Subject: Small bead maze for our nursery range

Hello,

We supply nurseries and gift shops, and we need a small tabletop bead maze: loose beads that a child leads along bent wires standing on a base. It is for children from 18 months to 5 years, who steady it with one hand and move the beads with the other. We want more than one path, of differing difficulty. For counting and naming, there should be at least ten beads in three or more shapes and four or more colours, none under 12 mm across.

Any bead must travel its whole path with a push of under 1 N and never catch on anything. Small children also shove several beads along at once, and that should work too. The toy must stay upright on a tray tilted by 10 degrees, wherever the beads are. A sideways push of 10 N at the top, which is normal play, must leave no lasting bend.

It ships upright in our existing carton, 120 x 120 mm and 135 mm high inside, and must fit wherever the beads happen to sit. Please keep it to 140 g so that the youngest can carry it. Our customers ask for renewable materials, so these must make up more than half of the weight.

Everything will be chewed. Finishes must be free of heavy metals and fast to saliva. No small part may come free under the toy-safety pull of 90 N, in any direction, or after four drops from 0.9 m.

We expect to sell 100,000 a year. The finished toy, without its carton, should cost us no more than 2.50 euros from the factory.

Could you send us a proposal?

Kind regards

The designer's answer:

## What the brief settles first

Beads of a size for small fingers would be a choking hazard if they came off, so the places where the wires enter the base are the safety joints. They must hold 90 N in any direction. Play is milder: 10 N sideways at the top, with full spring-back.

The carton limits the wires with beads on them. A loose bead reaches well beyond its wire, so the wire must stop short of 135 mm high and 120 mm across.

## Two wires through one another

I use two wires with six beads each: an easy one with two large turns, and a harder zigzag with hairpins and a level bridge through those turns. Each wire stands on two diagonally opposite feet, 50 mm apart left to right and 54 mm front to back.

| Choice | Taken | Alternative | Why the alternative loses |
|---|---|---|---|
| Feet of one wire | Diagonal, 73.6 mm apart | Same side, 50 mm apart | Two 18 mm knees use about 33 mm, which leaves 17 mm for the path instead of 41 |
| Large turns | Radius 30, lowest point at 60 mm | Radius 35 | A bead at the crest reaches 141 mm; the carton has 135 |
| Wire | 2.7 mm low-carbon steel | 2.7 mm spring steel, or 3.4 mm low-carbon | Both can overload the wood at the foot (below) |
| Board | 15 mm beech | 12 mm, or 20 mm | 12 mm overloads the wood; 20 mm brings the toy to about 145 g |
| Base material | Beech | Moulded plastic | The beads alone can't make up half of the weight |
| Foot | Glued blind hole | Through hole with a nut below | Four more small parts and work on the underside, against the cost aim |

## A bead that goes round every bend

The wire is about 2.86 mm across with its coat. In a bend it bows inside the straight bore, so a bead of length L needs a bore of R + r - √((R - r)² - (L/2)²). For the 15 mm ball in a 12 mm bend:

13.43 - √(10.57² - 7.5²) = 6.0 mm

All bores are 7 mm; those of the moulded beads widen to as much as 7.2 mm at one end. A 10 mm bend would need 7.3 mm. An 8 mm bore would use up the whole end face of the flattened bead, which is 8 mm across.

The knees have an 18 mm radius, because beads arrive there in stacks. The cone and small ball, 19.5 mm together, then need 6.0 mm. The large ball and cone, 24 mm together, need 8.0 mm and must hinge apart.

The turns have a 17.5 mm pitch, or 17.4 mm square across. The widest bead needs 8.75 + 2.07 of play + 1.43 of wire = 12.3 mm to pass the neighbouring run. The two wires also stay about 17.5 mm apart between centres.

## Wire that gives before the wood does

A 10 N push at the loop's crest acts 105 mm above the base. Shared by two legs, it gives 10 × 105 / 2 / 1.93 mm³ = 272 MPa. Uneven sharing raises this to an estimated 320 MPa, against about 450 MPa for drawn C10C. That covers single pushes. For repeated ones, 320 MPa lies above the usual fatigue limit, about half of the 550 MPa tensile strength, so the number of pushes to a break must be worked out, and the loop lowered if it is too small.

In the pull test the wire may yield, and that protects the foot. It can't pass on more than its plastic moment, 2.7³/6 × 550 MPa = 1.8 N m. With 90 N across a foot 12 mm deep, the wood at the hole's edge sees:

6 × 1,800 / (2.7 × 12²) + 4 × 90 / (2.7 × 12) = 39 MPa

Beech should bear about 52 MPa under a pin of this size. Splitting towards the rim, 8 mm away, is left to the pull test. The same sum gives about 87 MPa with spring steel of 1,500 MPa, 53 MPa with 3.4 mm wire, and 64 MPa with a hole 9 mm deep, which is all that a 12 mm board allows over a 3 mm floor.

## The foot

Each hole is 2.9 mm across and 12 mm deep, with 3 mm of wood below. The last 7 mm of the wire carries ribs, rolled as an M3 thread. At 3.0 mm they are 0.1 mm tight, so they grip while the epoxy cures and then key it. Along the axis, π × 2.7 × 12 = 102 mm² at an assumed 3 MPa holds about 300 N.

A collar covers each hole. Its hollow underside takes up the spare epoxy, which glues it down, and its dome keeps the beads off the paint.

## The base under it

The feet lie 36.8 mm from the centre. An 11 mm collar reaches 42.3 mm, and the flat top ends at 43 mm, where the 2 mm edge radius begins. That makes the base 90 mm across.

## Making 100,000 a year

| Piece | Count | Material | Process | What it asks of the shape |
|---|---|---|---|---|
| Base | 1 | Beech, painted | Routed and drilled from planed board | One edge radius, stock drill size, grain in the plane of the disc |
| Loop wire, zigzag wire | 1 each | C10C steel, painted | CNC bending from coil, ends ribbed, powder coated | Two bend radii besides the coil, straights between bends, ends masked for glue |
| Collar | 4 | Black ABS | Injection moulded, 16 cavities | Draft, even walls, parting at the underside |
| Large ball beads | 2 | Beech, painted | Drilled, formed and parted from dowel, then tumbled | One bore, a narrow flat at each end |
| Cone, flattened and small ball beads | 10 | ABS, coloured throughout | Injection moulded, one mould for each shape | Parting at the widest ring, 0.5° of draft in the bore; walls up to 5.25 mm thick need a long hold against sink marks |

The cost aim decides for plain drawn wire without heat treatment, and for glue in place of fasteners. Wire coil, beech board, dowel and epoxy are bought in.

## Assembly, feet up

1. Set the zigzag wire in a jig with its feet up. Weave the loop wire over its bridge and seat that too.
2. Thread the beads from both ends of each wire, those for the tops of the stacks first.
3. Close padded jaws on the legs, and push a collar over each end.
4. Put non-drip epoxy in the holes, and press the base onto all four ends until they meet the hole floors.
5. Lift the toy out, turn it upright and push the collars down onto the spare glue.

The base goes on last because only the base holds the two wires in place.

## Check against the brief

| Target | Verdict |
|---|---|
| More than one path; ten beads, three shapes, four colours | Met: two paths, 12 beads, three shapes with the ball in two sizes, five colours |
| Beads 12 mm across or more | Met: the smallest diameter is 14.5 mm; along the bore, the shortest bead is 8.5 mm |
| Any bead passes, under 1 N | Clearance to the wires met: 1.0 mm spare in the tightest bend. Two 17.5 mm beads on neighbouring runs can touch, and must shift aside in their play. Force and catching to be tested |
| Several beads pushed together | To be tested. Held face to face, large ball and cone need 8.0 mm in the knees, and every neighbouring pair needs 7.5 mm or more in the 12 mm bends. They must tilt apart; if they only go singly, the target is missed and the beads must get shorter. Loose beads can tilt: in a hairpin they then touch as near as √(12² - 8.75²) = 8.2 mm to its centre, and at an assumed friction of 0.3 the row hands on e^(-0.3 × π × 12 / 8.2) = 25% of a push. Six beads, 61 mm long, also fill the next bend, of 82 degrees, which brings this down to 13%. Of 1 N that leaves 0.13 N, against under 0.1 N for the weight of six beads |
| Upright at 10 degrees | Met: centre of mass under 40 mm high with every bead at the top, on a 43 mm contact radius; tips beyond 40 degrees. No ballast needed |
| 10 N push, no lasting bend | Met by estimate, 320 of 450 MPa; to be tested, also for fatigue |
| Carton 120 x 120 x 135 mm | Met: 90 x 98 x 121 mm; with beads at the worst places, 117 mm deep and 131 mm high |
| 140 g | Met: about 122 g |
| Over half renewable | Met: about 71 g of beech, 58% |
| 90 N pull, nothing free | About 300 N along a foot and 39 of 52 MPa across it, by calculation; to be tested |
| Four drops from 0.9 m | To be tested |
| Safe finishes | To be tested |
| 2.50 euros | Not costed; served by plain wire, glued feet, and moulded beads and collars. Prices for the pieces and the assembly time are needed before release |

The first and last of these weak spots stay open; the second decides the material of ten beads:

- The 90 N pull at a crest bends the wires for good. Stronger wire would move the damage to the wood. You ask that nothing comes free; please tell us whether the wires may stay bent after this test.
- A 110 N squeeze across a cone, flattened or small bead gives an estimated 9 to 12 MPa at the bore, about what beech bears across the grain. Pieces of a split bead could choke a child, so these ten beads are moulded in ABS, which bears about 40 MPa. Batches need a compression test. The two large balls are longer and thicker-walled; the same squeeze gives them only about 5 MPa, so they can stay beech.
- The hairpins stand almost 6 mm outside the base, so they take some knocks first. If the drops break or free anything there, the zigzag's lower runs must be shortened.

design.py (build123d, millimetres) builds the pieces and their assembly, and ends with product, the parts list, where each made piece names the folder of its shop programs. Its other words: bodies: what moves as one, the first standing still; joins: how the copies of a body hold; joints: a tree, each at 0 in the pose drawn; order: each copy with the way it comes from, and how far; show: about six seconds of the product at work; yearly: how many are made in a year; spec: the ratings, loads, sizes and flows of such a product; turn: leaves its place by turning.

FILE: design.py
from math import atan2, copysign, cos, degrees, radians, sin, sqrt, tan

from build123d import *


# Base
BASE_D, BASE_H, BASE_EDGE = 90, 15, 2
FOOT_X, FOOT_Y = 25, 27  # the four feet; the legs stand upright, and far enough apart for beads on the two wires to pass
FEET = [(-FOOT_X, -FOOT_Y), (FOOT_X, -FOOT_Y), (FOOT_X, FOOT_Y), (-FOOT_X, FOOT_Y)]
HOLE_D, HOLE_DEPTH, LEAD_IN_D = 2.9, 12, 4  # tight blind holes, into which the wire ends are driven with epoxy

# Collar
HEAD_D, HEAD_H, HEAD_R, HEAD_DRAFT = 11, 2.5, 1.8, 3
COLLAR_BORE, BORE_DRAFT = 3, 1  # is pushed over the wire's ribs and sits snugly on its coat
WELL_D, WELL_H, WELL_R = 8, 1.2, 0.5  # hollow underside: it takes up the spare epoxy, which glues the collar down

# Both wires; each is the same from the front and from the rear, which sets its depth
WIRE_D = 2.7  # drawn low-carbon wire, which bends before an anchor gives; the coat adds to it
KNEE_R, BEND_R = 18, 12  # the bends at the top of the legs, which a stack of beads rounds together, and the others
TIP_Z = BASE_H - HOLE_DEPTH  # the tips stand on the floor of the holes
RIB_D, RIB_L, TIP_CHAMFER = 3, 7, 0.5  # ribs rolled as an M3 thread: they bite into the wood, key the epoxy and let the air out

# Loop wire: a left-handed coil of nearly two turns about a level axis
COIL_R, COIL_PITCH, COIL_SWEEP, COIL_Z = 30, 17.5, 710, 90

# Zigzag wire: two upright S shapes and a level bridge through the coil; it stays a bead's width from the loop wire
KNEE_Z, RUN_RISE, RUN_YAW = 62, 2, 28  # the lower run leaves the leg at this height, rising and swung outward
RUN_L, RETURN_L = 32, 17  # from the leg to the hairpin, and from there back to the bridge

# Beads
BORE, MOULD_DRAFT = 7, 0.5  # the large ball is drilled beech; the others are moulded, and their bores widen towards one end
BALL_D, BALL_L = 17.5, 15
SMALL_D, SMALL_L = 14.5, 10.5
FLAT_D, FLAT_L, FLAT_END = 15.5, 8.5, 8
CONE_D, CONE_L, CONE_SLOPE, CONE_RIM = 17.5, 9, 45, 1
FLAT_ASIDE = 1  # the top bead of a front stack reaches into the bend, and lies this far off centre

UP = Vector(0, 0, 1)


def make_base():
    with BuildPart() as base:
        with BuildSketch():
            Circle(BASE_D / 2)
        extrude(amount=BASE_H)
        fillet(base.edges().filter_by(GeomType.CIRCLE), BASE_EDGE)
        with Locations(*[(x, y, BASE_H) for x, y in FEET]):
            CounterSinkHole(HOLE_D / 2, LEAD_IN_D / 2, HOLE_DEPTH, 90)
    return base.part


def make_collar():
    with BuildPart() as collar:
        with BuildSketch():
            Circle(HEAD_D / 2)
        extrude(amount=HEAD_H, taper=HEAD_DRAFT)
        fillet(collar.edges().sort_by(Axis.Z)[-1], HEAD_R)
        with BuildSketch():
            Circle(WELL_D / 2)
        extrude(amount=WELL_H, taper=HEAD_DRAFT, mode=Mode.SUBTRACT)
        fillet(collar.edges(Select.LAST).filter_by(GeomType.CIRCLE).sort_by(Axis.Z)[-1], WELL_R)
        with BuildSketch(Plane.XY.offset(HEAD_H)):
            Circle(COLLAR_BORE / 2)
        extrude(amount=-HEAD_H, taper=-BORE_DRAFT, mode=Mode.SUBTRACT)
    return collar.part


def opposite(point):
    """The same place on the other half of a wire."""
    return Vector(-point.X, -point.Y, point.Z)


def loop_path():
    """Centre line from the front left foot, round the coil, to the rear right foot."""
    length, half = COIL_PITCH * COIL_SWEEP / 360, radians(COIL_SWEEP / 2)
    front = Plane((0, -length / 2, COIL_Z), x_dir=(-sin(half), 0, -cos(half)), z_dir=(0, 1, 0))
    coil = front * Edge.make_helix(COIL_PITCH, length, COIL_R, lefthand=True)
    # The wire runs straight on from the coil until it stands over the circle of the feet.
    end, way = coil @ 1, coil % 1
    level, ahead = way.X**2 + way.Y**2, end.X * way.X + end.Y * way.Y
    knee = end + way * (sqrt(ahead**2 + level * (FOOT_X**2 + FOOT_Y**2 - end.X**2 - end.Y**2)) - ahead) / level
    corners = [end, knee, Vector(knee.X, knee.Y, TIP_Z)]
    with BuildLine() as path:
        FilletPolyline([opposite(p) for p in reversed(corners)], radius=KNEE_R)
        add(coil)
        FilletPolyline(corners, radius=KNEE_R)
    return path.wire().rotate(Axis.Z, degrees(atan2(FOOT_Y, FOOT_X) - atan2(knee.Y, knee.X)))


def zigzag_path():
    """Centre line from the front right foot, round a hairpin, over the bridge and down to the rear left foot."""
    out, rise = Vector(-1, 0, 0).rotate(Axis.Z, RUN_YAW), radians(RUN_RISE)
    way = out * cos(rise) + UP * sin(rise)
    foot, knee = Vector(FOOT_X, -FOOT_Y, TIP_Z), Vector(FOOT_X, -FOOT_Y, KNEE_Z)
    low = knee + way * RUN_L
    high = low + (UP * (1 + cos(rise)) - out * sin(rise)) * BEND_R
    corner = high - out * RETURN_L
    with BuildLine() as path:
        FilletPolyline(foot, knee, low, radius=KNEE_R)
        TangentArc(low, high, tangent=way)
        FilletPolyline(high, corner, opposite(corner), opposite(high), radius=BEND_R)
        TangentArc(opposite(high), opposite(low), tangent=-out)
        FilletPolyline(opposite(low), opposite(knee), opposite(foot), radius=KNEE_R)
    return path.wire()


def bent_wire(path):
    with BuildPart() as wire:
        with BuildSketch(Plane(path @ 0)):
            Circle(WIRE_D / 2)
        sweep(path=path)
        with BuildSketch(Plane(path @ 0), Plane(path @ 1)):
            Circle(RIB_D / 2)
        extrude(amount=RIB_L)
        chamfer(wire.edges().group_by(Axis.Z)[0], TIP_CHAMFER)
    return wire.part


def make_loop_wire():
    return bent_wire(loop_path())


def make_zigzag_wire():
    return bent_wire(zigzag_path())


def round_bead(diameter, length, end, draft=0):
    with BuildPart() as bead:
        with BuildSketch(Plane.XZ):
            with BuildLine():
                flank = ThreePointArc((end / 2, length / 2), (diameter / 2, 0), (end / 2, -length / 2))
                Polyline(flank @ 1, (0, -length / 2), (0, length / 2), flank @ 0)
            make_face()
        revolve(axis=Axis.Z)
        with BuildSketch(Plane.XY.offset(length / 2)):
            Circle(BORE / 2)
        extrude(amount=-length, taper=-draft, mode=Mode.SUBTRACT)
    return bead.part


def make_ball_bead():
    return round_bead(BALL_D, BALL_L, sqrt(BALL_D**2 - BALL_L**2))


def make_small_bead():
    return round_bead(SMALL_D, SMALL_L, sqrt(SMALL_D**2 - SMALL_L**2), MOULD_DRAFT)


def make_flat_bead():
    return round_bead(FLAT_D, FLAT_L, FLAT_END, MOULD_DRAFT)


def make_cone_bead():
    slope, half = radians(CONE_SLOPE), CONE_L / 2
    apex = CONE_D / 2 + CONE_RIM * (1 / sin(slope) - 1)
    end = apex - half / tan(slope)
    with BuildPart() as bead:
        with BuildSketch(Plane.XZ) as outline:
            Polygon((0, -half), (end, -half), (apex, 0), (end, half), (0, half), align=None)
            fillet(outline.vertices().sort_by(Axis.X)[-1], CONE_RIM)
        revolve(axis=Axis.Z)
        with BuildSketch(Plane.XY.offset(half)):
            Circle(BORE / 2)
        extrude(amount=-CONE_L, taper=-MOULD_DRAFT, mode=Mode.SUBTRACT)
    return bead.part


def stack(*lengths):
    """Heights of the middles of the beads that lie on one collar."""
    return [BASE_H + HEAD_H + sum(lengths[:k]) + length / 2 for k, length in enumerate(lengths)]


FRONT, FRONT_Z = FEET[:2], stack(BALL_L, CONE_L, FLAT_L)
REAR, REAR_Z = FEET[2:], stack(CONE_L, SMALL_L, CONE_L)
TRAIL = 55  # the lowest bead follows the middle one round the bend, so many degrees behind


def leg_joints(beads, heights, bend, run):
    """The beads of one leg, lowest first: two rise and round the bend; the top one rounds it and slides along the run."""
    low, middle, top = beads
    centre, angle, about = bend.arc_center, degrees(bend.length / KNEE_R), UP.cross(run % 0).normalized()
    lifts = [centre.Z - z for z in heights]
    runs = {"at": centre, "axis": run % 0, "range": {"slide": [0, run.length + lifts[2]], "turn": [0, angle]}}
    rounds = {"at": centre - UP * lifts[1], "axis": UP, "range": {"slide": [0, lifts[1]], "turn": [0, angle]}}
    trails = {"at": centre - UP * lifts[0], "axis": UP, "range": {"slide": [0, lifts[0]], "turn": [0, angle - TRAIL]}}
    runs["after"] = {f"{top}.turn": angle}
    rounds["after"] = runs["after"] | {f"{top}.slide": run.length + lifts[2], f"{middle}.slide": lifts[1]}
    trails["after"] = rounds["after"] | {f"{middle}.turn": angle, f"{low}.slide": lifts[0]}
    return [{"name": bead, "type": "turn-slide", "on": "frame", "moves": bead, "about": about, "slack": True, **joint}
            for bead, joint in zip(beads, (trails, rounds, runs))]


if __name__ == "__main__":
    collar, ball, small, flat, cone = make_collar(), make_ball_bead(), make_small_bead(), make_flat_bead(), make_cone_bead()
    assembly = Compound(children=[
        Location() * make_base(),  # Base
        Location() * make_loop_wire(),  # Loop wire
        Location() * make_zigzag_wire(),  # Zigzag wire
        *[Pos(x, y, BASE_H) * collar for x, y in FEET],  # Collar
        *[Pos(x, y, FRONT_Z[0]) * ball for x, y in FRONT],  # Red ball bead
        *[Pos(x, y, FRONT_Z[1]) * cone for x, y in FRONT],  # Yellow cone bead
        *[Pos(x - copysign(FLAT_ASIDE, x), y, FRONT_Z[2]) * flat for x, y in FRONT],  # Blue flat bead
        *[Pos(x, y, REAR_Z[0]) * cone for x, y in REAR],  # Blue cone bead
        *[Pos(x, y, REAR_Z[1]) * small for x, y in REAR],  # Purple ball bead
        *[Pos(x, y, REAR_Z[2]) * cone for x, y in REAR],  # Green cone bead
    ])

BEADS = {"Red ball bead": ("ball_bead", "beech", "#ee3340 paint"), "Yellow cone bead": ("cone_bead", "ABS", "#fbe04a plastic"),
         "Blue flat bead": ("flat_bead", "ABS", "#a5d8ea plastic"), "Blue cone bead": ("cone_bead", "ABS", "#a5d8ea plastic"),
         "Purple ball bead": ("small_bead", "ABS", "#8453ae plastic"), "Green cone bead": ("cone_bead", "ABS", "#74c23a plastic")}
WIRES = {"Loop wire-1": loop_path(), "Zigzag wire-1": zigzag_path()}
joints, joins, threading = [], [], []
for n, (wire, path) in enumerate(WIRES.items(), 1):
    beads, collars = [f"{name}-{n}" for name in BEADS], [f"Collar-{n}", f"Collar-{n + 2}"]
    bend, run = path.order_edges()[1:3]
    joints += leg_joints(beads[:3], FRONT_Z, bend, run) + leg_joints(beads[3:], REAR_Z, bend.rotate(Axis.Z, 180), run.rotate(Axis.Z, 180))
    joins += [[wire, "Base-1", "press"], [wire, "Base-1", "glue"], *[[collar, other, "glue"] for collar in collars for other in (wire, "Base-1")]]
    threading += [{"put": list(pair), "along": wire} for pair in (beads[2::3], beads[1::3], beads[0::3])]
    threading += [{"put": collars, "from": [0, 0, -1], "travel": 20}]


def moved(place, way):
    """The lowest (0), middle (1) or top (2) bead of every leg at the end of its way."""
    return {f"{j['name']}.{way}": j["range"][way][1] for j in joints[place::3]}


MOVES = [moved(2, "turn"), moved(2, "slide") | moved(1, "slide"), moved(1, "turn") | moved(0, "slide"), moved(0, "turn")]
CRESTS = [loop_path().order_edges()[3] @ (0.5 - 180 / COIL_SWEEP), zigzag_path() @ 0.5]
PULL, PUSH = 90, 10  # the pull test for toys, which may bend a wire but frees nothing, and a child's push in play

product = {
    "name": "Mini bead maze",
    "yearly": 100000,
    "pieces": {
        "Base": {"folder": "base", "material": "beech", "finish": "#8ccb6e paint"},
        "Loop wire": {"folder": "loop_wire", "material": "cold-heading steel C10C", "finish": "#a576dc paint"},
        "Zigzag wire": {"folder": "zigzag_wire", "material": "cold-heading steel C10C", "finish": "#089fe3 paint"},
        "Collar": {"folder": "collar", "material": "ABS", "finish": "black plastic"},
        **{name: {"folder": folder, "material": material, "finish": finish} for name, (folder, material, finish) in BEADS.items()},
    },
    "bodies": {"frame": ["Base-1"], **{j["moves"]: [j["moves"]] for j in joints}},
    "joins": joins,
    "joints": joints,  # every bead spins freely and runs its whole wire, from stack to stack; a joint gives only the start of that way
    "order": [  # the wires stay in one jig, feet up, until the base joins them; padded jaws close on each leg once its beads have passed
        {"put": ["Zigzag wire-1"]},
        {"put": ["Loop wire-1"], "from": [-71, 28, -106], "travel": 160, "turn": {"at": [-16, 5, 60], "axis": [-7, 2, 1], "angle": 69}},  # woven over the bridge
        *threading,
        {"put": ["Base-1"], "from": [0, 0, -1], "travel": 20},  # pressed onto the four ends, with non-drip epoxy in its holes; then the collars are pushed against it
    ],
    "show": [{"move": move, "seconds": 0.8} for move in MOVES + [dict.fromkeys(move, 0) for move in reversed(MOVES)]],
    "spec": {"size": [BASE_D, None, 120], "grams": 122, "loads": [
        *[{"on": wire, "newtons": newtons, "way": way, "at": crest} for wire, crest in zip(WIRES, CRESTS) for newtons, way in ((PULL, [0, 0, 1]), (PUSH, [1, 0, 0]))],
        *[{"on": wire, "newtons": PULL, "way": way, "at": [*foot, BASE_H + HEAD_H]} for wire, foot in zip(WIRES, FRONT) for way in ([0, 0, 1], [1, 0, 0])]]},
}
